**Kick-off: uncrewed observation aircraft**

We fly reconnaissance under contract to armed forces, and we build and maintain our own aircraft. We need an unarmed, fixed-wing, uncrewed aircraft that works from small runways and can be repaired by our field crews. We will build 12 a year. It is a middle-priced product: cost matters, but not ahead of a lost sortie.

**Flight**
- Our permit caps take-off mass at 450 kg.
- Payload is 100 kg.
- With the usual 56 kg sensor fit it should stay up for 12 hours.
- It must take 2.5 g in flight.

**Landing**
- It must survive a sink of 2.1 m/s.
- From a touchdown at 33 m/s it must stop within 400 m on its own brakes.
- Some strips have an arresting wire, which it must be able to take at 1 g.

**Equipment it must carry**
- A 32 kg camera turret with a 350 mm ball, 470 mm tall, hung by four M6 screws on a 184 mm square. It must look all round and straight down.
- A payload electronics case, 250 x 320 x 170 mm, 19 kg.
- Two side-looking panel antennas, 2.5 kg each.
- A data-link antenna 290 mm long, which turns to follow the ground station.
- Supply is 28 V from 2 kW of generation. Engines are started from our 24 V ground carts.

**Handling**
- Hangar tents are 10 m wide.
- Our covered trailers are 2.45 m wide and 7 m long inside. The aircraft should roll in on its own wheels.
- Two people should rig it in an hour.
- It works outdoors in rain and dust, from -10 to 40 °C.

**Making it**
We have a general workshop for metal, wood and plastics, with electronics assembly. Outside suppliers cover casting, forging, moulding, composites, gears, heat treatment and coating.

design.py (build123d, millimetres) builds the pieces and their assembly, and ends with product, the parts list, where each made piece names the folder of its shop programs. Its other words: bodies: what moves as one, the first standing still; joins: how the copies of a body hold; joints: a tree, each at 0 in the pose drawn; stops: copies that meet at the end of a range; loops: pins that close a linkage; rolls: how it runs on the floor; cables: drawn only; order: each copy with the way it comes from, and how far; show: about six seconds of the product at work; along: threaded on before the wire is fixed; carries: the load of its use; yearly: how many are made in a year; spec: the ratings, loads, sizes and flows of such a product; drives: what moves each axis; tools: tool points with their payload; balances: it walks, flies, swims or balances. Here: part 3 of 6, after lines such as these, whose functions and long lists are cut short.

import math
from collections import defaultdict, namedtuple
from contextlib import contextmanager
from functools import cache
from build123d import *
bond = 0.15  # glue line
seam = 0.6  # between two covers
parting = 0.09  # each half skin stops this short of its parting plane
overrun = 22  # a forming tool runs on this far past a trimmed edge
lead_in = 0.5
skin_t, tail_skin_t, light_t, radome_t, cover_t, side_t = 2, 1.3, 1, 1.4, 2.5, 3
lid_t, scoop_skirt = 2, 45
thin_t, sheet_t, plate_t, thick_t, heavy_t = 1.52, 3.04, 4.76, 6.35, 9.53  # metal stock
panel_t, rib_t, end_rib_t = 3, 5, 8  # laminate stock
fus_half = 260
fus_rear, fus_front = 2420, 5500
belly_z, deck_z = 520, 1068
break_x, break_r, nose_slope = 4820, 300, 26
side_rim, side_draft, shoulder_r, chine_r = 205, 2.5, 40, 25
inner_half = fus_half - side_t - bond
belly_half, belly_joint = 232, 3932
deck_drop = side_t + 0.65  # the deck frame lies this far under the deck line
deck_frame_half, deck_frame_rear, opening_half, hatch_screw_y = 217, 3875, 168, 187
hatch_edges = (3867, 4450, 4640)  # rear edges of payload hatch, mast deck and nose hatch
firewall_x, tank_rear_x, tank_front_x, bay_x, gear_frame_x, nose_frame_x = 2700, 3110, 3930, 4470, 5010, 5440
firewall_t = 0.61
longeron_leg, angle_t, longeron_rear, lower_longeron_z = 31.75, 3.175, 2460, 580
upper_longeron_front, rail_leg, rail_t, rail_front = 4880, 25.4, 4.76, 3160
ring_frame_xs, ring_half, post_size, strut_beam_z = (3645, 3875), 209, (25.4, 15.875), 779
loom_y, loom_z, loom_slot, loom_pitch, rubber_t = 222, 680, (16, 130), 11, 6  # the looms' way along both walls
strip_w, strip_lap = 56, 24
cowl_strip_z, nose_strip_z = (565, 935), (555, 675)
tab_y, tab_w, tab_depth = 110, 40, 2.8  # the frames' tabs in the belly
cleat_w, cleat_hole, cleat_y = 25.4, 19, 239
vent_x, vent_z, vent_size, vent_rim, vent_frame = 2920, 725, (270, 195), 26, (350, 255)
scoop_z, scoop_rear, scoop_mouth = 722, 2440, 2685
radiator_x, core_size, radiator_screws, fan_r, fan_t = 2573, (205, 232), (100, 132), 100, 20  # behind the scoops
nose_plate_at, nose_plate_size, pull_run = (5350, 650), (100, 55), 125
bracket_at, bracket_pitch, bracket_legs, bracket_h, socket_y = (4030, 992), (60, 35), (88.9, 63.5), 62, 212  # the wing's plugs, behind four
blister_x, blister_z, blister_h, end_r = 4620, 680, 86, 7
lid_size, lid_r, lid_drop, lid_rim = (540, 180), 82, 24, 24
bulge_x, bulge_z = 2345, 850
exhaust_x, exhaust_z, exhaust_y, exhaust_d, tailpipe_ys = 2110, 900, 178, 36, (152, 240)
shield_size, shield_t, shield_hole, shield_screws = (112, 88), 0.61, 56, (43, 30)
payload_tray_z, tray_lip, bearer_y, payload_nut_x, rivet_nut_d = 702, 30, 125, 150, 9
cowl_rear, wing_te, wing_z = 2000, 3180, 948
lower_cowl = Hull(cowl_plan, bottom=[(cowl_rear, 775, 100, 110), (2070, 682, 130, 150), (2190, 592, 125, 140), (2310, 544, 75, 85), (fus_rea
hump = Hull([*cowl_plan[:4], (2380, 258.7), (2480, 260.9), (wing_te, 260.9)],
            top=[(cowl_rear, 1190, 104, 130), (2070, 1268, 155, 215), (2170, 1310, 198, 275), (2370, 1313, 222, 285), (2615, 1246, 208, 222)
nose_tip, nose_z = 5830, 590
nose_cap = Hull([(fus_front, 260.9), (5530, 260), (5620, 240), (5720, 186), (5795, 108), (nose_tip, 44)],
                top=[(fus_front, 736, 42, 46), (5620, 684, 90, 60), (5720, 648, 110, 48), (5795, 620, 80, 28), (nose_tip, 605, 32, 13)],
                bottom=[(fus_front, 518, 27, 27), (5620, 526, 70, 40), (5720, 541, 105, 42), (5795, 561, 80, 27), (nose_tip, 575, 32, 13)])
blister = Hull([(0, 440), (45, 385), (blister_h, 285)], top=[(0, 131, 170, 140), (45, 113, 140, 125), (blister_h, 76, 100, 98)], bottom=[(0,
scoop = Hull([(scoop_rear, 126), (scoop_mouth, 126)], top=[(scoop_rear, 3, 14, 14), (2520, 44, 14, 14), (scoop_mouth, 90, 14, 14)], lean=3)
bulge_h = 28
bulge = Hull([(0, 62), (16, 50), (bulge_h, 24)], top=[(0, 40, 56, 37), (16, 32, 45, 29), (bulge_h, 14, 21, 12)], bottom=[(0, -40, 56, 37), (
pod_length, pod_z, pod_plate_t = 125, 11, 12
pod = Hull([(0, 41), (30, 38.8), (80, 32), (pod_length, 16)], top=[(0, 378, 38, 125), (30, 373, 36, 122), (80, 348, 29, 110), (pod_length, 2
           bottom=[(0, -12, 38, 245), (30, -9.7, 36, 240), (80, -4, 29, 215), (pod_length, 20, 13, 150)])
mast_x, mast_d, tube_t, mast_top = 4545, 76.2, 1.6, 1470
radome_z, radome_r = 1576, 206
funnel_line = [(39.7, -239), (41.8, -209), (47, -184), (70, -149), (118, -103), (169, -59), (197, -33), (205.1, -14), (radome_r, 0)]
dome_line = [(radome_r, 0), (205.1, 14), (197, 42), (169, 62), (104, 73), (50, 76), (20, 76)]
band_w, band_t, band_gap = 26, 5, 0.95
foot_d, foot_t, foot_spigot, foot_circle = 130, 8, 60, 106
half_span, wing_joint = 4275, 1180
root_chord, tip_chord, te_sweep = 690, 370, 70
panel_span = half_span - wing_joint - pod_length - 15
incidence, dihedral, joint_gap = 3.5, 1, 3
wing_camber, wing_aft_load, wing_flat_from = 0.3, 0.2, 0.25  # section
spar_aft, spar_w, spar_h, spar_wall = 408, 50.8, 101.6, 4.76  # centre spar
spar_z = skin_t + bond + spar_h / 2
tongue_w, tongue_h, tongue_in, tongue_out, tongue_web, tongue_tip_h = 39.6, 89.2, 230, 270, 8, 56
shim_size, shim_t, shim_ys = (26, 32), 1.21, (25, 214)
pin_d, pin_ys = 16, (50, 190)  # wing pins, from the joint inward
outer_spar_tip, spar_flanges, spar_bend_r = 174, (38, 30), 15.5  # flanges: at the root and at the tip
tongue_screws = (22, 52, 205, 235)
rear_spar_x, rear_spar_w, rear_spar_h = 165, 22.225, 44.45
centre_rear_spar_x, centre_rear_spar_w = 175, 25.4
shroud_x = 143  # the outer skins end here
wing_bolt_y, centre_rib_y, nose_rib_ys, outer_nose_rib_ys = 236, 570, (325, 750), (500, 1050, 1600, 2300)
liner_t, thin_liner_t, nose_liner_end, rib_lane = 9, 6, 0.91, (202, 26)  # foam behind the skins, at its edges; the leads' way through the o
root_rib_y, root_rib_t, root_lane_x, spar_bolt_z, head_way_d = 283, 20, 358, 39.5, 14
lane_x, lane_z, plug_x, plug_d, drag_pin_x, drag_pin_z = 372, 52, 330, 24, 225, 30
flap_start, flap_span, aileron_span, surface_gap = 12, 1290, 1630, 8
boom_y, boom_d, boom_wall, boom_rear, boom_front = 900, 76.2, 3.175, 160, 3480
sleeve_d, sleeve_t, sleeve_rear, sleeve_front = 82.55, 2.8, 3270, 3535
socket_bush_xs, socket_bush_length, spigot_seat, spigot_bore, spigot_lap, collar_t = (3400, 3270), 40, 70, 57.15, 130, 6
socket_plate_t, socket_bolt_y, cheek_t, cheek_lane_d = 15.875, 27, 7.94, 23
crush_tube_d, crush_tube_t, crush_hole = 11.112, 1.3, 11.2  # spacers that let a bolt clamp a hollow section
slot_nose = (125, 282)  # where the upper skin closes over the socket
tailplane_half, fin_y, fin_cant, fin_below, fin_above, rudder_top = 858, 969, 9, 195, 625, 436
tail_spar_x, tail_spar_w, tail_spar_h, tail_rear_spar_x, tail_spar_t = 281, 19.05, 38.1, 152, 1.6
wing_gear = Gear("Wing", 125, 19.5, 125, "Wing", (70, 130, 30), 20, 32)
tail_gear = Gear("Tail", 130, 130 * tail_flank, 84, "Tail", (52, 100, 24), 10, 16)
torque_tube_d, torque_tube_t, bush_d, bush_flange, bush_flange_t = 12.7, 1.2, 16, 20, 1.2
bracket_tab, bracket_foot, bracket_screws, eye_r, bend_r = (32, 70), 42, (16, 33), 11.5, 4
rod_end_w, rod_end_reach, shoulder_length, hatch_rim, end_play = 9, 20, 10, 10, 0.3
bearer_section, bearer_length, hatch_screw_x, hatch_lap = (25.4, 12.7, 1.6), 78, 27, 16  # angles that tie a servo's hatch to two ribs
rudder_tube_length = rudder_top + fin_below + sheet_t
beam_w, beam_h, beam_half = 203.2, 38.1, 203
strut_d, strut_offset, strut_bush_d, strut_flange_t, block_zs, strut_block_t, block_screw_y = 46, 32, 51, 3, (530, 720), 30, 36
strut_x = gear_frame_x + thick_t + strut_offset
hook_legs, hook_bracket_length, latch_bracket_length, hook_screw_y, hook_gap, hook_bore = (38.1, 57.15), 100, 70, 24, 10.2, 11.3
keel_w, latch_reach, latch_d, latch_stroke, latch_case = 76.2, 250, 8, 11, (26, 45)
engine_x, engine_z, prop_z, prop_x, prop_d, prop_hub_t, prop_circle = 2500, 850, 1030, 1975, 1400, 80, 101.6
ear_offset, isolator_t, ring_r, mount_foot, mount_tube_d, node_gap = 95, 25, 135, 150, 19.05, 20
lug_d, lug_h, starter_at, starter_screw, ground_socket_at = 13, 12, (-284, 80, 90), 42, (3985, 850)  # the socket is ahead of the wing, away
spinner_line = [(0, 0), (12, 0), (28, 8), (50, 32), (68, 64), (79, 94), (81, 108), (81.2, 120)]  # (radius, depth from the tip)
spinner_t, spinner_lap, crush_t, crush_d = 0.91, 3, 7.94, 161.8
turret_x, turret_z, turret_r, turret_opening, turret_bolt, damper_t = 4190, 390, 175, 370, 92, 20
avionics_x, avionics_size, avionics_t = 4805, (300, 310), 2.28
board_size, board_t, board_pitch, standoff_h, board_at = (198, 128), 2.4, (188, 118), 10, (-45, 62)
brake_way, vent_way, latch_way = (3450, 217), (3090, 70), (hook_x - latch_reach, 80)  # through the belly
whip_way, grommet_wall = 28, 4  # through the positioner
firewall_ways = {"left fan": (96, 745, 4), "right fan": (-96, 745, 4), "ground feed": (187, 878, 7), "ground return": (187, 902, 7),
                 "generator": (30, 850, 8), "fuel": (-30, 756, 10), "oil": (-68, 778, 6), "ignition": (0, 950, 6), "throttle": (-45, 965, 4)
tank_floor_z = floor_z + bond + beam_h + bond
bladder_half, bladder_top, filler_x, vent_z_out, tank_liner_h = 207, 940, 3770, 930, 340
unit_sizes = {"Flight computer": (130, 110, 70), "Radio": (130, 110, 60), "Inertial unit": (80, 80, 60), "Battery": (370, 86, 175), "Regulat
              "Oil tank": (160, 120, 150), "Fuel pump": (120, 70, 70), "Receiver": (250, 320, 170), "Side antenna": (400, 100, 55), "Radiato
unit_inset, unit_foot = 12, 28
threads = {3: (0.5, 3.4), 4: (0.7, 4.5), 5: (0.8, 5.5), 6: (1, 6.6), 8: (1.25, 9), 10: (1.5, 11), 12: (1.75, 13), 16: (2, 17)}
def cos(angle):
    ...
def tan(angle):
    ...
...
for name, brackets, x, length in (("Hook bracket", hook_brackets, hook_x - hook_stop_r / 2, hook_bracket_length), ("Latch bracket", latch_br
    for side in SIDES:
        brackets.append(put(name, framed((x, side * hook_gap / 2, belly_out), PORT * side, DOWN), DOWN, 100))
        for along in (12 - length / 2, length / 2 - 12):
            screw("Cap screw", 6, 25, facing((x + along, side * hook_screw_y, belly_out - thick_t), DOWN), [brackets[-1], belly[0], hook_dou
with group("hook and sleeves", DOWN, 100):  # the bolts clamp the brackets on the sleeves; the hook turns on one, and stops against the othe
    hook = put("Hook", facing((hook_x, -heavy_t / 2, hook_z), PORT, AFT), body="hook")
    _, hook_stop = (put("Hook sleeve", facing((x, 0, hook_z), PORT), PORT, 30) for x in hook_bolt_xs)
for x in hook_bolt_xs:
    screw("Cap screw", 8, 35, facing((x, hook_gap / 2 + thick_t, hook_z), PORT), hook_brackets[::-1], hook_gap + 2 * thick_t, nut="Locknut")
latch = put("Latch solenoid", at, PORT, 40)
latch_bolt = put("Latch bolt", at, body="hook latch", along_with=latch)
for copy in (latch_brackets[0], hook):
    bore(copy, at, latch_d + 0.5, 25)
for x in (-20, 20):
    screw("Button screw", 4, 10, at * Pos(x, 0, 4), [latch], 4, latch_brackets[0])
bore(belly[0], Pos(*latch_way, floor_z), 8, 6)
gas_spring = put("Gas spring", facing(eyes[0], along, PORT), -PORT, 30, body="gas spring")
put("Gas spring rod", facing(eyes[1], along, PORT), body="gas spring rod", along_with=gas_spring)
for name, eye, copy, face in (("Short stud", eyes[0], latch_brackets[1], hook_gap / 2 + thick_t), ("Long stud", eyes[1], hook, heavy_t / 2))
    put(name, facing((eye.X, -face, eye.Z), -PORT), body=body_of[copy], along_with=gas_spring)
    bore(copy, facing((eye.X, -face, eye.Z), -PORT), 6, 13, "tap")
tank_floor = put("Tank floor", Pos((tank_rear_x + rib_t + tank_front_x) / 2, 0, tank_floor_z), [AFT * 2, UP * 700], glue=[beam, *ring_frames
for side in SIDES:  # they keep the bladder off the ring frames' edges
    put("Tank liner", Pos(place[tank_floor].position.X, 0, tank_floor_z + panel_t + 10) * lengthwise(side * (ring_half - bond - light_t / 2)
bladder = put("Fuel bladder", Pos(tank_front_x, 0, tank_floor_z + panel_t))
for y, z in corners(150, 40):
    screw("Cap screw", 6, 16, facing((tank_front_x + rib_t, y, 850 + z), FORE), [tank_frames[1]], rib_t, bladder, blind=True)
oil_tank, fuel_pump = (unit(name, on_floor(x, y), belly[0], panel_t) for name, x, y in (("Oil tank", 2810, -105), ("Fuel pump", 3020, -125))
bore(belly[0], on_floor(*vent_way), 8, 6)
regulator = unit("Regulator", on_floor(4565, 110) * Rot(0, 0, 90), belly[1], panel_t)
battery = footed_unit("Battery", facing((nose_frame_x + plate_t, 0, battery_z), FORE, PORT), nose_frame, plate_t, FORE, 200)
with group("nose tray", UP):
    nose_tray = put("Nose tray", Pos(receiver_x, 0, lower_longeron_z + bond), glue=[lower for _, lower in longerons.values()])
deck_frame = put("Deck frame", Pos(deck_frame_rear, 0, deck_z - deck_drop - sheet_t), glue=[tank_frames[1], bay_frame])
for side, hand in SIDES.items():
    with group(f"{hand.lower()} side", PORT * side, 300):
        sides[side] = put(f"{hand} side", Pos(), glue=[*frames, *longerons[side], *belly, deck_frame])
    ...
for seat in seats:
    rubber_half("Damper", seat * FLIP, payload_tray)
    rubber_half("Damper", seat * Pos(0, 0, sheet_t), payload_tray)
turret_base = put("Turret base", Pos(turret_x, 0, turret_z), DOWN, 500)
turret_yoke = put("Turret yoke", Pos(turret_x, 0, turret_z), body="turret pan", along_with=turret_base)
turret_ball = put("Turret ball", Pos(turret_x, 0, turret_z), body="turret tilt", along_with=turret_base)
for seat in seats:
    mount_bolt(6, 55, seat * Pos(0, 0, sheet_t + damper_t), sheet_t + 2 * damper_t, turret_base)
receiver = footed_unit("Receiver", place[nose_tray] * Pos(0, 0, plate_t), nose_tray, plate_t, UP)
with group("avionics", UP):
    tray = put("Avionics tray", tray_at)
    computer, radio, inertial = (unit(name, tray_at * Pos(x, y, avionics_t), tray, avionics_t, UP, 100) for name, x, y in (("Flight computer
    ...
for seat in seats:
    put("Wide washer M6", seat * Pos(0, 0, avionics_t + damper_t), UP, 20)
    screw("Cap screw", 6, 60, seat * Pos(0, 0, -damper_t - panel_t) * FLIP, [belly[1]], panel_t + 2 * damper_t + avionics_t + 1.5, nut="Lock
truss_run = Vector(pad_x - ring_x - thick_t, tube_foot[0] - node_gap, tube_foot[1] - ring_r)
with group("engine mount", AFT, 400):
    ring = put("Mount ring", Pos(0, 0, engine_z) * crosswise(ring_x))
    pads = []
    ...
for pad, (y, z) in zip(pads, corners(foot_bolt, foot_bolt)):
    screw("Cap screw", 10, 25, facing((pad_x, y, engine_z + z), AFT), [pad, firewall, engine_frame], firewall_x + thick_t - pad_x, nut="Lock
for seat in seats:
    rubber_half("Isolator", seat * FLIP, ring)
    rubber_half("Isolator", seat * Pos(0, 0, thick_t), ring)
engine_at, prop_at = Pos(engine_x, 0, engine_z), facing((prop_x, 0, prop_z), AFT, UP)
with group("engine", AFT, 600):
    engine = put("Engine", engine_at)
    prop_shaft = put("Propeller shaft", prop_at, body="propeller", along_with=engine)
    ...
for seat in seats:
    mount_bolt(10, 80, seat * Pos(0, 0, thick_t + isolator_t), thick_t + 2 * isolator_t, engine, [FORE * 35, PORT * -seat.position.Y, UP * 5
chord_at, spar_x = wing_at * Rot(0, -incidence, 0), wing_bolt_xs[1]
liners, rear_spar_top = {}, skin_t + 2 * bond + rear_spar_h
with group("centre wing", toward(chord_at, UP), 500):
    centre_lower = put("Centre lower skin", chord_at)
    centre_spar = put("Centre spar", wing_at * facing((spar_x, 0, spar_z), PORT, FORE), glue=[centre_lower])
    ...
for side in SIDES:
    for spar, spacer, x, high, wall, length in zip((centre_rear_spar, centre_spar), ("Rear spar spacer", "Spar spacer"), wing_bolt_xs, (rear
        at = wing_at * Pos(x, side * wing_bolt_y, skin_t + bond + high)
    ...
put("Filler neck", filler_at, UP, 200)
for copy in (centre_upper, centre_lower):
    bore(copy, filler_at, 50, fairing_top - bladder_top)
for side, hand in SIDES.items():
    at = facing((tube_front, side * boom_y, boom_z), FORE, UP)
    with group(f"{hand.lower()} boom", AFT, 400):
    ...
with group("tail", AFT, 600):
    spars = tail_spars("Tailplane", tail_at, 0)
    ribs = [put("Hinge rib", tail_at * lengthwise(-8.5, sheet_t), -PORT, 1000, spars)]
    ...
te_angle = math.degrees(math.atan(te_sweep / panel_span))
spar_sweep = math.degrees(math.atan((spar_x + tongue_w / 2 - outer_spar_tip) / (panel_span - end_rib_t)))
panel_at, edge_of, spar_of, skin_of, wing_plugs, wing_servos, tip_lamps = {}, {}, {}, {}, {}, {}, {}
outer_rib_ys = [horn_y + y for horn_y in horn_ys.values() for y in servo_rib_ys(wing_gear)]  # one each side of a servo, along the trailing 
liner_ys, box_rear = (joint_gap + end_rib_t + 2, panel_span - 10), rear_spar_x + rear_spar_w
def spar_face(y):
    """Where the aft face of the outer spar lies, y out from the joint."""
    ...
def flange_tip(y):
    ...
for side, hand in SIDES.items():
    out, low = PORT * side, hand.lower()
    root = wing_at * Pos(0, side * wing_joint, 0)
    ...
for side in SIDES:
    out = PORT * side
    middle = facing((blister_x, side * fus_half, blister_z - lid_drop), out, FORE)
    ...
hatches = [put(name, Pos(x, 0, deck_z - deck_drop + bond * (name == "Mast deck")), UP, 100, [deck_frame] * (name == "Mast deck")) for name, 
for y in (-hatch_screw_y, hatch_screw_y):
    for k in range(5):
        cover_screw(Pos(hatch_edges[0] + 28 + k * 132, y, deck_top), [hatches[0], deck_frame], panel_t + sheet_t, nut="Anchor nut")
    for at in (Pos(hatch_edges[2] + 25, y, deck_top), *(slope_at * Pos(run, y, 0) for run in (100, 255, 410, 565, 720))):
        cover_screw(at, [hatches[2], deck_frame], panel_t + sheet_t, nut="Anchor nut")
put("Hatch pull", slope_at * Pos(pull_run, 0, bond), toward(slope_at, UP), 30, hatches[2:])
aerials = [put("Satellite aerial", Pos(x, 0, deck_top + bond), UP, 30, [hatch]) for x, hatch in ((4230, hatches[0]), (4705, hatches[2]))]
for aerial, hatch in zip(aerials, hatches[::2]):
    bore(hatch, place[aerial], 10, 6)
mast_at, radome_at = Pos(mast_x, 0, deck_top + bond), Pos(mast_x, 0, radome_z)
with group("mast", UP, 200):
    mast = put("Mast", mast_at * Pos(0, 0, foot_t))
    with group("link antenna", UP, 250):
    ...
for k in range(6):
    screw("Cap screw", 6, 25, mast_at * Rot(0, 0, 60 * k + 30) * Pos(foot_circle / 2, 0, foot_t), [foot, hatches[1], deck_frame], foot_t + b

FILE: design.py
with group("nose cap", FORE, 200):
    cap = put("Nose cap", Pos(seam, 0, 0))
    at = facing((nose_tip + seam, 0, nose_z), FORE)
    put("Anchor nut M8", at * Pos(0, 0, -cover_t - 0.1) * FLIP, AFT, 400, [cap])
    probe = put("Pitot probe", at, FORE, 40)
    bore(cap, at, threads[8][1], 6)
with group("lower cowling", AFT, 600):
    cowl = put("Lower cowling", Pos(-seam, 0, -seam / 2))
    for side in SIDES:
        at = place[cowl] * hull_side(lower_cowl, bulge_x, bulge_z, side)
        put("Cowling bulge", facing(spot(at, 0, 0, 0.2), UP, toward(at, UP)), toward(at, UP), 50, [cowl])
# The tailpipe goes on through the cowling and stands 34 proud of it, in a steel shield that keeps 16 of air between pipe and plastic
pipe_at = facing((exhaust_x, -fus_half, exhaust_z), -PORT)
bore(cowl, pipe_at, 70, 110)
put("Tailpipe", facing((exhaust_x, -tailpipe_ys[0], exhaust_z), -PORT, FORE), -PORT, 120, [silencer], join="clamp")
on_cowl = lambda x, z, out: place[cowl] * hull_side(lower_cowl, exhaust_x + x, exhaust_z + z, -1) * Pos(0, 0, out)
shield_arc = Edge.make_three_point_arc(*(on_cowl(k * shield_size[0] / 2, 0, 0.5).position for k in (-1, 0, 1)))
shield = put("Exhaust shield", facing(shield_arc @ 0, shield_arc @ 0 - shield_arc.arc_center, shield_arc % 0), -PORT, 100)
bore(shield, pipe_at, shield_hole, 110)
for x, z in corners(*shield_screws):
    cover_screw(on_cowl(x, z, 0.6 + shield_t), [shield, cowl], 0.92 + shield_t + cover_t, nut="Anchor nut")
top = put("Engine hump", Pos(-seam / 2, 0, seam / 2), UP, 500)
for side in SIDES:
    for cover, hull, strip, points in ((cap, nose_cap, strips["Nose strip", side], [(fus_front + strip_lap / 2, z) for z in (nose_strip_z[0] + 20, nose_strip_z[1] - 20)]),
                                       (cowl, lower_cowl, strips["Cowling strip", side], [(fus_rear - strip_lap / 2, (sum(cowl_strip_z) + seam) / 2 + k * 160) for k in (-1, 0, 1)]),
                                       (top, hump, rails[side], [((longeron_rear + rail_front + seam) / 2 + k * 155, wing_z + 14) for k in range(-2, 3)])):
        for x, z in points:
            at = place[cover] * hull_side(hull, x, z, side)
            cover_screw(at, [cover], abs(at.position.Y) - inner_half, into=strip)

# Propeller
propeller = put("Propeller", prop_at * Rot(0, 0, 60), AFT, 150, body="propeller")
crush_plate = put("Crush plate", prop_at * Pos(0, 0, prop_hub_t), AFT, 100, body="propeller")
for k in range(6):  # Rotax 912 flange: six M8 in 13 drive lugs on 101.6, round a 47 pilot
    at = prop_at * Rot(0, 0, 60 * k + 30) * Pos(prop_circle / 2, 0, 0)
    screw("Cap screw", 8, 100, at * Pos(0, 0, prop_hub_t + crush_t), [crush_plate, propeller], prop_hub_t + crush_t - lug_h, prop_shaft)
    bore(propeller, at * FLIP, lug_d + 0.1, lug_h + 1)
spinner_r, spinner_length = spinner_line[-1]
spinner = put("Spinner", prop_at * Pos(0, 0, prop_hub_t - spinner_lap + spinner_length) * FLIP, AFT, 200, body="propeller")
for k in range(6):
    at = prop_at * Rot(0, 0, 60 * k) * facing((spinner_r + spinner_t, 0, prop_hub_t + crush_t / 2), FORE)
    cover_screw(at, [spinner], spinner_r + spinner_t - crush_d / 2, into=crush_plate, blind=True)
hinge("propeller", "frame", prop_at.position, FORE)
drive("propeller", [engine, prop_shaft], 175, 195, 18000)


# ---------------------------------------------------------------- features that the pieces share

LOW, HIGH = (Align.CENTER, Align.CENTER, Align.MIN), (Align.CENTER, Align.CENTER, Align.MAX)


def drill(piece):
    """Cuts a piece's entered holes; a reamed one has a lead-in, and a blind thread has three pitches of pilot and the drill's point under it."""
    cutters = []
    for hole in holes[piece]:
        r, deep = hole.d / 2, hole.depth
        line = [(0, 0), (r, 0), (r, deep), (0, deep)]
        if hole.kind == "ream":
            line = [(0, 0), (r + lead_in + 3, 0), (r, 3 + lead_in), (r, deep), (0, deep)]
        if hole.kind == "blind":
            pitch = threads[hole.d][0]
            core, floor = r - pitch / 2, deep + 3 * pitch
            line = [(0, -2), (r, -2), (r, deep), (core, deep), (core, floor), (0, floor + 0.6 * core)]
        cutters.append(Plane(hole.at, z_dir=hole.way) * Solid.revolve(Face(Wire.make_polygon([(a, 0, b) for a, b in line])), 360, Axis.Z))
    for d in sorted({hole.d for hole in holes[piece]}):
        add([cutter for cutter, hole in zip(cutters, holes[piece]) if hole.d == d], mode=Mode.SUBTRACT)


def plate(outline, t, piece=None):
    """A flat piece: its outline, extruded, and its holes."""
    with BuildPart() as part:
        extrude(outline, t, dir=UP)
        drill(piece)
    return part.part


def turned(line, piece=None):
    """A round piece from its (radius, height) line; a third number is the radius of the arc that leads to that point."""
    with BuildPart() as part:
        with BuildSketch(Plane.XZ):
            with BuildLine():
                for start, (r, z, *arc) in zip(line, line[1:] + line[:1]):
                    RadiusArc(start[:2], (r, z), -arc[0]) if arc else Line(start[:2], (r, z))
            make_face()
        revolve(axis=Axis.Z)
        drill(piece)
    return part.part


def ring_line(d, bore, start, end, edge=lead_in):
    return [(bore / 2 + edge, start), (d / 2 - edge, start), (d / 2, start + edge), (d / 2, end - edge), (d / 2 - edge, end), (bore / 2 + edge, end), (bore / 2, end - edge), (bore / 2, start + edge)]


def stock(section, length, piece=None, start=None):
    """A length of stock along z, about its middle unless start is given."""
    with BuildPart() as part:
        with BuildSketch(Plane.XY.offset(-length / 2 if start is None else start)):
            kind, w, h, wall = section["type"], section.get("w"), section.get("h"), section.get("wall")
            if kind == "tube":
                Circle(section["d"] / 2)
                Circle(section["d"] / 2 - wall, mode=Mode.SUBTRACT)
            elif kind == "hex":
                RegularPolygon(section["af"] / 2, 6, major_radius=False)
            elif kind == "rect":
                Rectangle(w, h)
            elif kind == "box":
                Rectangle(w, h)
                Rectangle(w - 2 * wall, h - 2 * wall, mode=Mode.SUBTRACT)
            elif kind == "angle":
                Polygon((0, 0), (w, 0), (w, wall), (wall, wall), (wall, h), (0, h), align=None)
            else:
                Polygon((-w / 2, 0), (w / 2, 0), (w / 2, h), (w / 2 - wall, h), (w / 2 - wall, wall), (wall - w / 2, wall), (wall - w / 2, h), (-w / 2, h), align=None)
        extrude(amount=length)
        drill(piece)
    return part.part


def shell(outer, inner, trim, piece=None, cuts=None):
    """A formed skin: the body less the room in it, trimmed, with its routed openings and its holes."""
    with BuildPart() as part:
        add(outer)
        add(inner, mode=Mode.SUBTRACT)
        add(trim, mode=Mode.INTERSECT)
        for face in cuts.faces() if cuts else ():
            extrude(face, 400, both=True, mode=Mode.SUBTRACT)
        drill(piece)
    return part.part


def rounded(size, r, *places):
    with BuildSketch() as sketch:
        with Locations(*(places or [(0, 0)])):
            RectangleRounded(*size, r)
    return sketch.sketch


def span_of(x, y):
    """A rectangle between limits."""
    return Face(Wire.make_polygon([(x[0], y[0]), (x[1], y[0]), (x[1], y[1]), (x[0], y[1])]))


def openings(piece, *more):
    """All that the router cuts out of a skin."""
    with BuildSketch() as sketch:
        for x, y, long, wide, r, angle in windows[piece]:
            with Locations((x, y)):
                RectangleRounded(long, wide, r, rotation=angle)
        for face in more:
            add(face)
    return sketch.sketch


def tube(d, wall):
    return {"type": "tube", "d": d, "wall": wall}


def box(w, h, wall):
    return {"type": "box", "w": w, "h": h, "wall": wall, "r": 0}


def angle(w, h, wall):
    return {"type": "angle", "w": w, "h": h, "wall": wall}


def channel(w, h, wall):
    return {"type": "channel", "w": w, "h": h, "wall": wall}


# Lengths of stock: section and length
fin_spar_length = fin_above + fin_below - rib_t - bond

cut_list = {
    "Gear beam": (channel(beam_w, beam_h, plate_t), 2 * beam_half),
    "Tray bearer": (box(rail_leg, beam_h, tail_spar_t), bay_x - tank_front_x - rib_t - 2 * (bend_r + sheet_t + 1)),
    "Strut beam": (box(beam_h, beam_h, angle_t), 2 * (inner_half - 1)),
    "Wing post": ({"type": "rect", "w": post_size[0], "h": post_size[1], "r": 0}, post_length),
    "Lower longeron": (angle(longeron_leg, longeron_leg, angle_t), nose_frame_x + plate_t - longeron_rear),
    "Left upper longeron": (angle(longeron_leg, longeron_leg, angle_t), upper_longeron_front - longeron_rear),
    "Right upper longeron": (angle(longeron_leg, longeron_leg, angle_t), upper_longeron_front - longeron_rear),
    "Hump rail": (angle(rail_leg, rail_leg, rail_t), rail_front - longeron_rear),
    "Cleat": (angle(longeron_leg, longeron_leg, angle_t), cleat_w),
    "Socket bracket": (angle(*bracket_legs, angle_t), bracket_h),
    "Hook doubler": (channel(keel_w, beam_h, plate_t), keel_ends[1] - keel_ends[0] - 2 * bond),
    "Hook bracket": (angle(*hook_legs, thick_t), hook_bracket_length),
    "Latch bracket": (angle(*hook_legs, thick_t), latch_bracket_length),
    "Hatch bearer": (angle(*bearer_section), bearer_length),
    "Centre spar": (box(spar_w, spar_h, spar_wall), 2 * (wing_joint - end_rib_t - bond)),
    "Centre rear spar": (box(centre_rear_spar_w, rear_spar_h, angle_t), 2 * (boom_y - sleeve_d / 2 - cheek_t - bond)),
    "Socket plate": ({"type": "rect", "w": spar_h, "h": socket_plate_t, "r": 0}, sleeve_d),
    "Spar plate": ({"type": "rect", "w": spar_h, "h": socket_plate_t, "r": 0}, sleeve_d),
    "Wing rear spar": (channel(rear_spar_h, rear_spar_w, angle_t), panel_span - end_rib_t - 8),
    "Tailplane spar": (box(tail_spar_w, tail_spar_h, tail_spar_t), 2 * tailplane_half),
    "Tailplane rear spar": (box(tail_spar_w, tail_spar_w, tail_spar_t), 2 * tailplane_half),
    "Fin spar": (box(tail_spar_w, tail_spar_h, tail_spar_t), fin_spar_length),
    "Fin rear spar": (box(tail_spar_w, tail_spar_w, tail_spar_t), fin_spar_length),
    "Flap tube": (tube(torque_tube_d, torque_tube_t), flap_span),
    "Aileron tube": (tube(torque_tube_d, torque_tube_t), aileron_span),
    "Elevator tube": (tube(torque_tube_d, torque_tube_t), 2 * tailplane_half),
    "Rudder tube": (tube(torque_tube_d, torque_tube_t), rudder_tube_length),
    "Wing pushrod": ({"type": "hex", "af": 9.525}, wing_gear.reach - 2 * rod_end_reach),
    "Tail pushrod": ({"type": "hex", "af": 9.525}, tail_gear.reach - 2 * rod_end_reach),
    "Spar spacer": (tube(crush_tube_d, crush_tube_t), spar_h - spar_wall),
    "Rear spar spacer": (tube(crush_tube_d, crush_tube_t), rear_spar_h - angle_t),
    "Boom spacer": (tube(crush_tube_d, crush_tube_t), boom_d - 0.9),
    "Hook sleeve": (tube(crush_tube_d, crush_tube_t), hook_gap),
    "Boom sleeve": (tube(sleeve_d, sleeve_t), sleeve_front - sleeve_rear),
    "Mast": (tube(mast_d, tube_t), mast_top - mast_at.position.Z - foot_t),
    "Mount tube": (tube(mount_tube_d, torque_tube_t), truss_run.length),
}
from_end = ("Boom sleeve", "Mast")
truss_mitre = math.degrees(math.acos(truss_run.X / truss_run.length))


def sawn(piece):
    return stock(*cut_list[piece], piece, 0 if piece in from_end else None)


def make_gear_beam():
    return sawn("Gear beam")


def make_tray_bearer():
    return sawn("Tray bearer")


def make_strut_beam():
    return sawn("Strut beam")


def make_wing_post():
    return sawn("Wing post")


def make_lower_longeron():
    return sawn("Lower longeron")


def make_left_upper_longeron():
    return sawn("Left upper longeron")


def make_right_upper_longeron():
    return sawn("Right upper longeron")


def make_hump_rail():
    return sawn("Hump rail")


def make_cleat():
    return sawn("Cleat")


def make_socket_bracket():
    return sawn("Socket bracket")


def make_hook_doubler():
    """A keel from frame to frame, cleated to both, so that the hook's pull doesn't bend the belly."""
    return sawn("Hook doubler")


def make_hook_bracket():
    return sawn("Hook bracket")


def make_latch_bracket():
    return sawn("Latch bracket")


def make_hatch_bearer():
    return sawn("Hatch bearer")


def make_centre_spar():
    return sawn("Centre spar")


def make_centre_rear_spar():
    return sawn("Centre rear spar")


def make_wing_rear_spar():
    return sawn("Wing rear spar")


def make_tailplane_spar():
    return sawn("Tailplane spar")


def make_tailplane_rear_spar():
    return sawn("Tailplane rear spar")


def make_fin_spar():
    return sawn("Fin spar")


def make_fin_rear_spar():
    return sawn("Fin rear spar")


def make_flap_tube():
    return sawn("Flap tube")


def make_aileron_tube():
    return sawn("Aileron tube")


def make_elevator_tube():
    return sawn("Elevator tube")


def make_rudder_tube():
    return sawn("Rudder tube")


def make_wing_pushrod():
    return sawn("Wing pushrod")


def make_tail_pushrod():
    return sawn("Tail pushrod")


def make_spar_spacer():
    return sawn("Spar spacer")


def make_rear_spar_spacer():
    return sawn("Rear spar spacer")


def make_boom_spacer():
    return sawn("Boom spacer")


def make_hook_sleeve():
    return sawn("Hook sleeve")


def make_boom_sleeve():
    return sawn("Boom sleeve")


def make_mast():
    return sawn("Mast")


# ---------------------------------------------------------------- fuselage


def side_cuts():
    """The wing's seat, the vent's window and the radiator's under the scoop, seen from the right."""
    nose = [p.rotate(Axis.Z, incidence) + Vector(wing_te, wing_z) for p in (Vector(q.X, -q.Y) for q in foil_line("lower", root_chord, -seam, wing_flat_from))]
    high, aft = deck_z + 20, fus_rear - 20
    with BuildSketch() as cuts:
        add(upward(closed(nose[::-1], [(nose[0].X - (high - nose[0].Y) * tan(incidence), high)], [(aft, high)], [(aft, nose[-1].Y)])))
        add(rounded(vent_size, 12, (vent_x, vent_z)))
        add(rounded(core_size, 20, (radiator_x, scoop_z)))
    return Plane.XZ * cuts.sketch


def side_shell(side):
    trim = between(x=(fus_rear, fus_front), y=(side * side_rim, side * 300))
    return shell(side_body(side, 0), side_body(side, side_t, 20), trim, f"{SIDES[side]} side", side_cuts())


def make_left_side():
    return side_shell(1)


def make_right_side():
    return side_shell(-1)


def tab_slots(start, end):
    """The slots for the frames' tabs, their corners relieved for the cutter."""
    with BuildSketch() as slots:
        for x, t in frame_slots:
            if start < x < end:
                with Locations(*((x + t / 2, side * tab_y) for side in SIDES)):
                    Rectangle(t + 2 * bond, tab_w + 2 * bond)
                    with GridLocations(t + 2 * bond - 2.2, tab_w + 2 * bond - 2.2, 2, 2):
                        Circle(1.7)
    return slots.sketch


def make_rear_belly():
    with BuildSketch() as outline:
        add(span_of((fus_rear, belly_joint - bond / 2), (-belly_half, belly_half)))
        add(tab_slots(fus_rear, belly_joint), mode=Mode.SUBTRACT)
    return plate(outline.sketch, panel_t, "Rear belly")


def make_front_belly():
    with BuildSketch() as outline:
        add(span_of((belly_joint + bond / 2, fus_front), (-belly_half, belly_half)))
        with Locations((turret_x, 0)):
            Circle(turret_opening / 2, mode=Mode.SUBTRACT)
        with Locations((strut_x, 0)):
            Circle(strut_offset, mode=Mode.SUBTRACT)
        add(tab_slots(belly_joint, fus_front), mode=Mode.SUBTRACT)
    return plate(outline.sketch, panel_t, "Front belly")


def frame_outline(x, t, lightening=(), looms=True, tabs=True):
    """The fuselage's inside at x, notched for the longerons."""
    low, full = belly_z + side_t + 1.6, x > wing_te
    top = roof(x + t) - (deck_drop + sheet_t) / cos(nose_slope * (x > break_x)) - bond if full else wing_z - 1
    with BuildSketch() as outline:
        add(span_of((-inner_half, inner_half), (low, top)))
        fillet(outline.vertices().group_by(Axis.Y)[0], chine_r - side_t)
        if full:
            fillet(outline.vertices().group_by(Axis.Y)[-1], shoulder_r)
        add(span_of((-beam_half, beam_half), (belly_z, low + 1)))
        if x == firewall_x:
            add(upward(Plane.YZ.offset(x + t).to_local_coords(hull_section(hump, x + t, cover_t + 3, 3))))
        notches = [(rail_t, wing_z, wing_z + rail_leg + 0.5)] * (x < rail_front)
        for z in (lower_longeron_z, wing_z)[:1 + (x < upper_longeron_front)]:
            notches += [(longeron_leg + 0.5, z - angle_t - bond / 2, z + rail_t + 0.8), (angle_t, z - longeron_leg - 0.5, z)]
        for side in SIDES:
            for deep, *high in notches:
                add(span_of(sorted((side * (inner_half - deep - bond / 2), side * 300)), high), mode=Mode.SUBTRACT)
            if tabs:
                add(span_of((side * tab_y - tab_w / 2, side * tab_y + tab_w / 2), (belly_z - tab_depth, belly_z + 1)))
            if looms:
                with Locations((side * loom_y, loom_z)):
                    SlotOverall(*loom_slot[::-1], rotation=90, mode=Mode.SUBTRACT)
        for opening in lightening:
            add(opening, mode=Mode.SUBTRACT)
    return outline.sketch


def make_engine_frame():
    lightening = [rounded((250, 280), 30, (0, engine_z)), rounded((380, 90), 30, (0, 610)), rounded((220, 100), 40, (0, 1105)), rounded((60, 200), 25, (-185, engine_z), (185, engine_z))]
    return plate(frame_outline(firewall_x, thick_t, lightening, False), thick_t, "Engine frame")


def make_firewall():
    with BuildSketch() as outline:
        add(frame_outline(firewall_x, thick_t, looms=False, tabs=False))
        for y, z, d in firewall_ways.values():
            with Locations((y, z)):
                Circle(max(d, 10) / 2 + grommet_wall, mode=Mode.SUBTRACT)
    return plate(outline.sketch, firewall_t, "Firewall")


def make_rear_tank_frame():
    lightening = [rounded((140, 130), 40, *((y, 745 + z) for y, z in corners(95, 85))), rounded((20, 12), 5.9, (vent_way[1], vent_z_out))]
    return plate(frame_outline(tank_rear_x, rib_t, lightening), rib_t, "Rear tank frame")


def make_ring_frame():
    return plate(frame_outline(tank_rear_x, plate_t, [rounded((2 * ring_half, 800), 3, (0, tank_floor_z - bond + 400))]), plate_t, "Ring frame")


def make_loom_comb():
    """It is squeezed into a frame's slot, and holds each lead in a hole of its own, which a slit lets it into."""
    with BuildSketch() as outline:
        SlotOverall(*(size + 0.8 for size in loom_slot[::-1]), rotation=90)
        with GridLocations(1, loom_pitch, 1, 11):
            Circle(4.1, mode=Mode.SUBTRACT)
            Rectangle(loom_slot[0], 1, align=(Align.MIN, Align.CENTER), mode=Mode.SUBTRACT)
    return plate(outline.sketch, rubber_t)


def make_front_tank_frame():
    """It stands on the joint of the belly panels."""
    lightening = [rounded((230, 230), 50, (0, 880)), rounded((320, 90), 40, (0, 610)), rounded((56, 62), 15, *((side * 197, bracket_at[1]) for side in SIDES))]
    return plate(frame_outline(tank_front_x, rib_t, lightening, tabs=False), rib_t, "Front tank frame")


def make_bay_frame():
    return plate(frame_outline(bay_x, rib_t, [rounded((370, 260), 50, (0, 880)), rounded((340, 100), 40, (0, 615))]), rib_t)


def make_gear_frame():
    lightening = [rounded((370, 130), 40, (0, 865)), rounded((120, 200), 30, (-130, 665)), rounded((90, 110), 30, (0, 640))]
    return plate(frame_outline(gear_frame_x, thick_t, lightening), thick_t, "Gear frame")


def make_nose_frame():
    return plate(frame_outline(nose_frame_x, plate_t, [rounded((300, 50), 24, (0, 600), (0, 700))]), plate_t, "Nose frame")


def make_nose_tray():
    with BuildSketch() as outline:
        RectangleRounded(unit_sizes["Receiver"][0] + 2 * unit_foot + 14, 2 * (inner_half - 2), 8)
        add(rounded((200, 240), 40), mode=Mode.SUBTRACT)
    return plate(outline.sketch, plate_t, "Nose tray")


def payload_tray_flat():
    mark, edge = developed([(bay_x - tank_front_x - rib_t) / 2 - bond, tray_lip], [90], bend_r, sheet_t)
    with BuildSketch() as flat:
        Rectangle(2 * edge, 2 * (loom_y - 20))
        add(rounded((110, 110), 30), mode=Mode.SUBTRACT)
        add(rounded((50, 280), 24, (-215, 0), (215, 0)), mode=Mode.SUBTRACT)
    return flat.sketch, sheet_t, [across(way * mark, 90, bend_r, loom_y - 20) for way in (1, -1)]


def bent(flat, piece=None):
    """A sheet piece: its blank, folded, then drilled."""
    with BuildPart() as part:
        add(folded(*flat))
        drill(piece)
    return part.part


def make_payload_tray():
    return bent(payload_tray_flat(), "Payload tray")


def over_the_break(rear, drop, t, half):
    """Bend and length of a sheet that lies drop under the deck line and follows it down the nose."""
    knee, radius = break_x - drop * tan(nose_slope / 2), break_r - drop
    mark, edge = developed([knee - rear, (fus_front - 2 - knee) / cos(nose_slope)], [-nose_slope], radius, t)
    return across(mark, -nose_slope, radius, half), edge


def deck_frame_flat():
    bend, edge = over_the_break(deck_frame_rear, deck_drop + sheet_t, sheet_t, deck_frame_half)
    with BuildSketch() as flat:
        add(span_of((0, edge), (-deck_frame_half, deck_frame_half)))
        for start, end in ((3945, 4440), (4645, 5005), (5065, 5500)):
            add(rounded((end - start, 2 * opening_half), 10, ((start + end) / 2 - deck_frame_rear, 0)), mode=Mode.SUBTRACT)
        with Locations((mast_x - deck_frame_rear, 0)):
            Circle(20, mode=Mode.SUBTRACT)
    return flat.sketch, sheet_t, [bend]


def make_deck_frame():
    return bent(deck_frame_flat(), "Deck frame")


def make_payload_hatch():
    return plate(rounded((length := hatch_edges[1] - hatch_edges[0] - seam, 2 * (side_rim - seam)), 2, (length / 2, 0)), panel_t, "Payload hatch")


def make_mast_deck():
    with BuildSketch() as outline:
        add(rounded((length := hatch_edges[2] - hatch_edges[1] - seam, 2 * (side_rim - seam)), 2, (length / 2, 0)))
        with Locations((mast_x - hatch_edges[1], 0)):
            Circle(20, mode=Mode.SUBTRACT)
    return plate(outline.sketch, panel_t, "Mast deck")


def nose_hatch_flat():
    bend, edge = over_the_break(hatch_edges[2], deck_drop, panel_t, side_rim - seam)
    return rounded((edge, 2 * (side_rim - seam)), 2, (edge / 2, 0)), panel_t, [bend]


def make_nose_hatch():
    return bent(nose_hatch_flat(), "Nose hatch")


def make_cowling_strip():
    return plate(rounded((strip_w, cowl_strip_z[1] - cowl_strip_z[0]), 4), thick_t, "Cowling strip")


def make_nose_strip():
    return plate(rounded((strip_w, nose_strip_z[1] - nose_strip_z[0]), 4), thick_t, "Nose strip")


def make_tank_floor():
    with BuildSketch() as outline:
        RectangleRounded(tank_front_x - tank_rear_x - rib_t - 6, 2 * ring_half - 8, 10)
    return plate(outline.sketch, panel_t)


def make_tank_liner():
    return plate(rounded((tank_front_x - tank_rear_x - 40, tank_liner_h), 20, (0, tank_liner_h / 2)), light_t)


def make_nose_plate():
    return plate(rounded(nose_plate_size, 4), thin_t)


def make_vent_frame():
    with BuildSketch() as outline:
        RectangleRounded(*vent_frame, 12)
        RectangleRounded(*vent_size, 12, mode=Mode.SUBTRACT)
    return plate(outline.sketch, lid_t, "Vent frame")


def make_vent_grille():
    with BuildSketch() as outline:
        RectangleRounded(vent_size[0] + 2 * vent_rim, vent_size[1] + vent_rim + 24, 10)
        with GridLocations(vent_size[0] / 3, vent_size[1] / 13, 3, 13):
            SlotOverall(vent_size[0] / 3 - 6, 10, mode=Mode.SUBTRACT)
    return plate(outline.sketch, thin_t, "Vent grille")


def make_avionics_tray():
    with BuildSketch() as outline:
        RectangleRounded(*avionics_size, 10)
        add(rounded((70, 50), 15, (-75, -68), (75, -68), board_at), mode=Mode.SUBTRACT)
    return plate(outline.sketch, avionics_t, "Avionics tray")


def make_power_board():
    with BuildSketch() as outline:
        Rectangle(*board_size)
        with GridLocations(*board_pitch, 2, 2):
            Circle(1.6, mode=Mode.SUBTRACT)
    return plate(outline.sketch, board_t)


# ---------------------------------------------------------------- covers; each has its room, which is also its forming tool


@cache
def hump_room():
    return hull_body(hump, cowl_rear - overrun, wing_te + overrun, cover_t, count=60)


def make_engine_hump():
    return shell(hull_body(hump, cowl_rear - overrun + 4, wing_te + 10, 0, 10, 60), hump_room(), between(x=(cowl_rear, wing_te - 2 * seam), z=(wing_z, 2000)), "Engine hump")


@cache
def cowling_room():
    return hull_body(lower_cowl, cowl_rear - 8, fus_rear + 12, cover_t, 30)


def make_lower_cowling():
    return shell(hull_body(lower_cowl, cowl_rear - 4, fus_rear + 4, 0, 10), cowling_room(), between(x=(cowl_rear, fus_rear), z=(0, wing_z)), "Lower cowling")


def shield_flat():
    """Rolled to the cowling's side, with a short straight at each end."""
    turn = math.degrees(shield_arc.length / shield_arc.radius)
    arc = allowance(turn, shield_arc.radius, shield_t)
    return rounded((arc + 8, shield_size[1]), 3, (arc / 2, 0)), shield_t, [across(arc / 2, -turn, shield_arc.radius, shield_size[1] / 2)]


def make_exhaust_shield():
    return bent(shield_flat(), "Exhaust shield")


@cache
def nose_room():
    return hull_body(nose_cap, fus_front - 12, nose_tip - cover_t, cover_t)


def make_nose_cap():
    return shell(hull_body(nose_cap, fus_front - 4, nose_tip, 0), nose_room(), between(x=(fus_front, 9000)), "Nose cap")


@cache
def blister_room():
    return softened(hull_body(blister, -10, blister_h - cover_t, cover_t), end_r - cover_t)


def blister_cuts():
    return Plane((blister_h, 0, -lid_drop), x_dir=PORT, z_dir=FORE) * rounded([size - 2 * lid_rim for size in lid_size], lid_r - lid_rim)


def make_blister():
    return shell(softened(hull_body(blister, -4, blister_h, 0), end_r), blister_room(), between(x=(0, 200)), "Blister", blister_cuts())


def make_blister_lid():
    return plate(rounded(lid_size, lid_r), lid_t, "Blister lid")


@cache
def scoop_room():
    return hull_body(scoop, scoop_rear - 14, scoop_mouth + 14, cover_t, scoop_skirt)


def make_scoop():
    return shell(hull_body(scoop, scoop_rear - 10, scoop_mouth + 6, 0, scoop_skirt - 8), scoop_room(), between(x=(scoop_rear, scoop_mouth), z=(0, 200)))


def make_cowling_bulge():
    return shell(hull_body(bulge, -3, bulge_h, 0, count=14), hull_body(bulge, -8, bulge_h - lid_t, lid_t, count=14), between(x=(0, 200)))


# ---------------------------------------------------------------- mast and radome


def make_radome_funnel():
    return shell(radome_body(funnel_line, 0, 4), radome_body(funnel_line, radome_t), between(z=(funnel_line[0][1], 0)))


def make_radome_dome():
    return shell(radome_body(dome_line, 0, 4), radome_body(dome_line, radome_t), between(z=(0, 200)), "Radome dome")


band_r, band_turn = radome_r - radome_t - band_gap - band_t, 359.8


def make_radome_band():
    with BuildPart() as band:
        with BuildSketch(Plane.YZ):
            Rectangle(band_w, band_t, align=(Align.MIN, Align.MIN))
        revolve(axis=Axis((0, 0, band_t + band_r), -PORT), revolution_arc=band_turn)
        drill("Radome band")
    return band.part


spigot_d = mast_d - 2 * tube_t - 0.2
foot_line = [(26, 0), (foot_d / 2, 0), (foot_d / 2, foot_t - 1), (foot_d / 2 - 1, foot_t), (spigot_d / 2, foot_t), (spigot_d / 2, foot_t + foot_spigot - 1), (spigot_d / 2 - 1, foot_t + foot_spigot), (26, foot_t + foot_spigot)]


def make_mast_foot():
    return turned(foot_line, "Mast foot")


# ---------------------------------------------------------------- wing


def boom_slots():
    with BuildSketch() as slots:
        with Locations(*((slot_nose[0], side * boom_y) for side in SIDES)):
            Ellipse(slot_nose[1] - slot_nose[0], sleeve_d / 2 + 1.5)
            Rectangle(slot_nose[0] + 40, sleeve_d + 3, align=(Align.MAX, Align.CENTER))
    return slots.sketch


def centre_skin(section, way, cuts=None):
    trim = between(x=(0, root_chord), y=(-wing_joint, wing_joint), z=(way * parting, way * 200))
    return shell(centre_body(section, 0), centre_body(section, skin_t, 20), trim, f"Centre {section} skin", cuts)


def make_centre_upper_skin():
    return centre_skin("upper", 1, boom_slots())


def make_centre_lower_skin():
    return centre_skin("lower", -1)


def panel_cuts(section, side):
    """All behind the shroud line, where flap and aileron lie, and the servo windows."""
    edge = [(panel_te(y) + shroud_x - 3 * (section == "upper"), side * y) for y in (-12, panel_span + 12)]
    return openings(f"{SIDES[side]} wing {section} skin", upward(Wire.make_polygon([*edge, *((-200, y) for _, y in edge[::-1])])))


def panel_skin(section, side):
    way = 1 if section == "upper" else -1
    trim = between(y=(0, side * panel_span), z=(way * parting, way * 200))
    return shell(panel_body(section, side, 0), panel_body(section, side, skin_t, 20), trim, f"{SIDES[side]} wing {section} skin", panel_cuts(section, side))


def make_left_wing_upper_skin():
    return panel_skin("upper", 1)


def make_left_wing_lower_skin():
    return panel_skin("lower", 1)


def make_right_wing_upper_skin():
    return panel_skin("upper", -1)


def make_right_wing_lower_skin():
    return panel_skin("lower", -1)


def rib_outline(chord, start, end, *circles):
    """The wing's inside between two stations, with round holes (x, z, diameter)."""
    with BuildSketch() as outline:
        add(wing_outline(chord))
        add(span_of((start, end), (-10, 200)), mode=Mode.INTERSECT)
        for x, z, d in circles:
            with Locations((x, z)):
                Circle(d / 2, mode=Mode.SUBTRACT)
    return outline.sketch


def skin_liner(name):
    """A slab on its flat underside, its top shaped to the inside of the upper skin."""
    plane, points, side = liners[name]
    room = skin_of[side] * panel_body("upper", side, skin_t + bond) if side else Rot(0, -incidence, 0) * prism_body(foil_runs("upper", root_chord, skin_t + bond), 1, -wing_joint, wing_joint)
    with BuildPart() as slab:
        extrude(upward(Wire.make_polygon([tuple(plane.to_local_coords(point))[:2] for point in points])), 40)
        add(plane.to_local_coords(room), mode=Mode.INTERSECT)
    return slab.part


def make_centre_spar_cap():
    return skin_liner("Centre spar cap")


def make_centre_liner():
    return skin_liner("Centre liner")


def make_centre_end_liner():
    return skin_liner("Centre end liner")


def make_centre_nose_liner():
    return skin_liner("Centre nose liner")


def make_left_spar_cap():
    return skin_liner("Left spar cap")


def make_right_spar_cap():
    return skin_liner("Right spar cap")


def make_left_wing_liner():
    return skin_liner("Left wing liner")


def make_right_wing_liner():
    return skin_liner("Right wing liner")


def make_left_nose_liner():
    return skin_liner("Left nose liner")


def make_right_nose_liner():
    return skin_liner("Right nose liner")


def meet(plane, point, way):
    return point + way * ((plane.origin - point).dot(plane.z_dir) / way.dot(plane.z_dir))


def under(name, x, y):
    """The height of a rib that carries a liner."""
    return meet(liners[name].plane, Vector(x, y), UP).Z - bond


def lined_rib(outline, name, ends, y=0, te=0):
    """A rib that is cut down for a liner, between two ends."""
    with BuildSketch() as rib:
        add(outline)
        add(upward(Wire.make_polygon([*((x, under(name, x + te, y)) for x in ends), *((x, 200) for x in ends[::-1])])), mode=Mode.SUBTRACT)
    return plate(rib.sketch, rib_t)


def make_centre_rib():
    return lined_rib(rib_outline(root_chord, centre_rear_spar_x + centre_rear_spar_w + bond, spar_aft - bond, (root_lane_x, 48, 56), (270, 36, 42)), "Centre liner", (0, root_chord))


def root_rib_outline():
    """Drawn about the hole for the looms."""
    return Pos(-root_lane_x, -lane_z) * rib_outline(root_chord, centre_rear_spar_x + centre_rear_spar_w + bond, spar_aft - bond, (root_lane_x, lane_z, 44), (285, 44, 52))


def make_root_rib():
    return plate(root_rib_outline(), root_rib_t, "Root rib")


def make_nose_rib():
    return lined_rib(rib_outline(root_chord, spar_aft + spar_w + bond, root_chord, (520, 46, 62), (600, 42, 48)), "Centre nose liner", (0, nose_liner_end * root_chord + 3))


def make_joint_rib():
    with BuildSketch() as outline:
        with Locations((0, 0.03)):
            add(rib_outline(root_chord - 2, 0, root_chord, (520, 56, 70), (605, 48, 50), (275, 44, 50), (150, 25, 24)))
        add(rounded((tongue_w + 2 * bond, tongue_h + 2 * shim_t + 4 * bond), 0.3, (spar_x, spar_z)), mode=Mode.SUBTRACT)
        for x, z, d in ((plug_x, lane_z, plug_d + 0.2), (drag_pin_x, drag_pin_z, 12.2)):
            with Locations((x, z)):
                Circle(d / 2, mode=Mode.SUBTRACT)
    return plate(outline.sketch, end_rib_t)


def make_socket_cheek():
    """A rib beside the boom sleeve; it stops short of the spar to leave room for the weld."""
    return plate(rib_outline(root_chord, 0, spar_aft - socket_plate_t / 2, (lane_x, lane_z, cheek_lane_d + 5)), cheek_t)


def make_socket_plate():
    """As high as the spar, so that it bears on both flanges."""
    return sawn("Socket plate")


def make_spar_plate():
    """It takes the pull of the socket's bolts to the spar's flanges, so that their heads don't bend its wall."""
    return sawn("Spar plate")


def loom_cap(d):
    with BuildSketch() as outline:
        Circle(d / 2 - 0.1)
        Circle(plug_d / 2 + 0.1, mode=Mode.SUBTRACT)
    return plate(outline.sketch, end_rib_t)


def make_socket_cap():
    return loom_cap(sleeve_d - 2 * sleeve_t)


def make_boom_cap():
    return loom_cap(spigot_bore)


def web_x(frame, y, z):
    """Where the aft face of the left spar lies, in one of its wing's frames."""
    return meet(Plane(frame.inverse() * spar_of[1]), Vector(0, y, z), FORE).X


def wing_rib(y):
    """Square to the trailing edge, from spar to spar and from the lower skin to the liner."""
    outboard, start, floor = y + rib_t / 2, box_rear + bond, skin_t + bond
    top = lambda x: under("Left wing liner", *tuple(Vector(x, outboard).rotate(Axis.Z, te_angle))[:2])
    end = web_x(edge_of[1], outboard, floor) - bond / 2
    with BuildSketch() as outline:
        Polygon((start, floor), (end, floor), (end, top(end)), (start, top(start)), align=None)
        for x, z, d in ((*rib_lane, 18), *(((265, 40, 34), (345, 40, 52)) if end > 380 else ())):
            with Locations((x, z)):
                Circle(d / 2, mode=Mode.SUBTRACT)
    return plate(outline.sketch, rib_t)


def make_wing_rib_1():
    return wing_rib(outer_rib_ys[0])


def make_wing_rib_2():
    return wing_rib(outer_rib_ys[1])


def make_wing_rib_3():
    return wing_rib(outer_rib_ys[2])


def make_wing_rib_4():
    return wing_rib(outer_rib_ys[3])


def wing_nose_rib(y):
    """Its tab reaches the spar's web between the flanges."""
    te, chord, bend = panel_te(y), panel_chord(y + rib_t / 2), spar_bend_r + sheet_t
    web, start, end = web_x(panel_at[1], y - rib_t / 2, spar_h) + sheet_t + bond / 2 - te, flange_tip(y) + 2 - te, nose_liner_end * chord + 3
    high = wing_roof(chord, start)
    with BuildSketch() as outline:
        add(rib_outline(chord, start, chord + 1, ((start + end) / 2, 0.44 * high, 0.5 * high)))
        add(span_of((web, start + 1), (skin_t + bond + bend, high - bend - 1)))
    return lined_rib(outline.sketch, "Left nose liner", (start - 1, end), y + rib_t / 2, te)


def make_wing_nose_rib_1():
    return wing_nose_rib(outer_nose_rib_ys[0])


def make_wing_nose_rib_2():
    return wing_nose_rib(outer_nose_rib_ys[1])


def make_wing_nose_rib_3():
    return wing_nose_rib(outer_nose_rib_ys[2])


def make_wing_nose_rib_4():
    return wing_nose_rib(outer_nose_rib_ys[3])


def floor_liner(start, end):
    """Foam on the flat lower skin, between the spars."""
    front = lambda y: min(web_x(edge_of[1], y, 0), spar_x - tongue_w / 2) - 3
    return plate(upward(Wire.make_polygon([(box_rear + 1, start), (front(start), start), (front(end), end), (box_rear + 1, end)])), thin_liner_t)


def make_root_floor_liner():
    return floor_liner(liner_ys[0], outer_rib_ys[0] - rib_t)


def make_outer_floor_liner():
    return floor_liner(outer_rib_ys[1] + rib_t, outer_rib_ys[2] - rib_t)


def spar_flat(side):
    """A channel that tapers with the wing, from the joint rib to the tip."""
    start, end = joint_gap + end_rib_t + 1, panel_span - 4
    length, setback, arc = (end - start) / cos(spar_sweep), spar_bend_r + sheet_t, allowance(90, spar_bend_r, sheet_t)
    lines = {}
    for way in (-1, 1):
        ends = []
        for along, y, flange in zip((0, length), (start, end), spar_flanges):
            web = spar_face(y) - panel_te(y)
            inside = min(wing_roof(panel_chord(y), web + ahead) for ahead in (setback - 4, flange)) + 0.02 if way > 0 else skin_t + bond + 0.06
            ends.append(Vector(along, side * (inside + (y - joint_gap) * tan(dihedral) + way * (arc / 2 - setback))))
        lines[way] = ends[::-1] if way * side > 0 else ends
    edge = []
    for a, b in lines.values():
        out = (b - a).normalized().cross(UP)
        edge += [a - out * arc / 2, *(p + out * (arc / 2 + spar_flanges[p.X > 0] - setback) for p in (a, b)), b - out * arc / 2]
    with BuildSketch() as flat:
        add(upward(Wire.make_polygon(edge)))
        for k in range(9):  # lightening holes
            share = (k + 2.5) / 11.5
            low, high = (min(ends, key=lambda p: p.X) * (1 - share) + max(ends, key=lambda p: p.X) * share for ends in lines.values())
            if (d := 2 * round(((high - low).length - arc - 26) / 2)) >= 10:
                with Locations((low + high) / 2):
                    Circle(d / 2, mode=Mode.SUBTRACT)
    return flat.sketch, sheet_t, [Bend(a, b, 90, spar_bend_r) for a, b in lines.values()]


def make_left_wing_spar():
    return bent(spar_flat(1), "Left wing spar")


def make_right_wing_spar():
    return bent(spar_flat(-1), "Right wing spar")


tongue_knee = joint_gap + end_rib_t
tongue_pocket = rounded((pin_ys[1] - pin_ys[0] - 50, tongue_h - 28), 10, (-sum(pin_ys) / 2, 0))
blade_pocket = rounded((tongue_screws[2] - tongue_screws[1] - 36, 40), 10, (tongue_knee + sum(tongue_screws[1:3]) / 2, 0))


def make_spar_tongue():
    """x runs out along the span, y forward; the wedge takes the outer spar's sweep. It clears the raw tube all round, and bears in it by its shims."""
    with BuildPart() as tongue:
        with BuildSketch(Plane.XY.offset(-tongue_h / 2)):
            taper = (tongue_out - tongue_knee) * tan(spar_sweep)
            Polygon((-tongue_in, -tongue_w / 2), (tongue_out, -tongue_w / 2), (tongue_out, tongue_w / 2 - taper), (tongue_knee, tongue_w / 2), (-tongue_in, tongue_w / 2), align=None)
        extrude(amount=tongue_h)
        chamfer(tongue.faces().sort_by(Axis.X)[0].edges().filter_by(Axis.Y), 3)
        for way in (-1, 1):  # the load dwindles toward the last screws
            wedge = [(tongue_screws[1], way * tongue_h / 2), (tongue_out, way * tongue_tip_h / 2), (tongue_out, way * tongue_h / 2)]
            extrude(Plane.XZ * upward(Wire.make_polygon(wedge)), tongue_w, both=True, mode=Mode.SUBTRACT)
        for way in (-1, 1):
            extrude(Plane.XZ.offset(way * tongue_web / 2) * tongue_pocket, tongue_w, dir=PORT * -way, mode=Mode.SUBTRACT)
        extrude(Plane.XZ.offset(tongue_web / 2) * blade_pocket, tongue_w, dir=-PORT, mode=Mode.SUBTRACT)
        drill("Spar tongue")
    return tongue.part


def make_tongue_shim():
    return plate(rounded(shim_size, 3), shim_t)


pin_grip, pin_head, pin_key, pin_socket = spar_h, 5, 8, 7
pin_line = [(0, pin_head), (11.5, pin_head), (12.5, pin_head - 1), (12.5, 0), (pin_d / 2 - 0.02, 0), (pin_d / 2 - 0.02, 1.5 - pin_grip), (pin_d / 2 - 1, 0.5 - pin_grip), (6, 0.5 - pin_grip), (6, -pin_grip - 17), (5, -pin_grip - 18), (0, -pin_grip - 18)]

def make_wing_pin():
    """A hex key holds it from above while its nut is turned."""
    floor = pin_head - pin_socket - 2
    with BuildPart() as pin:
        add(headed(pin_line, pin_key, pin_head, pin_socket))
        add(turned([(0, pin_head), (0, floor - 0.3 * pin_key), (pin_key / 2, floor), (pin_key / 2, pin_head - pin_socket + 1), (1, pin_head)]), mode=Mode.SUBTRACT)
    return pin.part


@cache
def pod_room():
    return hull_body(pod, -10, pod_length, 0, count=20)


def make_tip_fairing():
    return shell(hull_body(pod, -4, pod_length + light_t, -light_t, count=20), pod_room(), between(x=(0, 200)), "Tip fairing")


def make_tip_plate():
    with BuildSketch() as outline:
        add(upward(Plane.YZ.offset(pod_plate_t).to_local_coords(hull_section(pod, pod_plate_t, 0.1))))
        with Locations((0, 205), (0, 300)):
            Circle(5, mode=Mode.SUBTRACT)
        add(rounded((24, 70), 11, (0, 252)), mode=Mode.SUBTRACT)
        add(rounded((20, 80), 9, (0, 140)), mode=Mode.SUBTRACT)
    return plate(outline.sketch, pod_plate_t, "Tip plate")
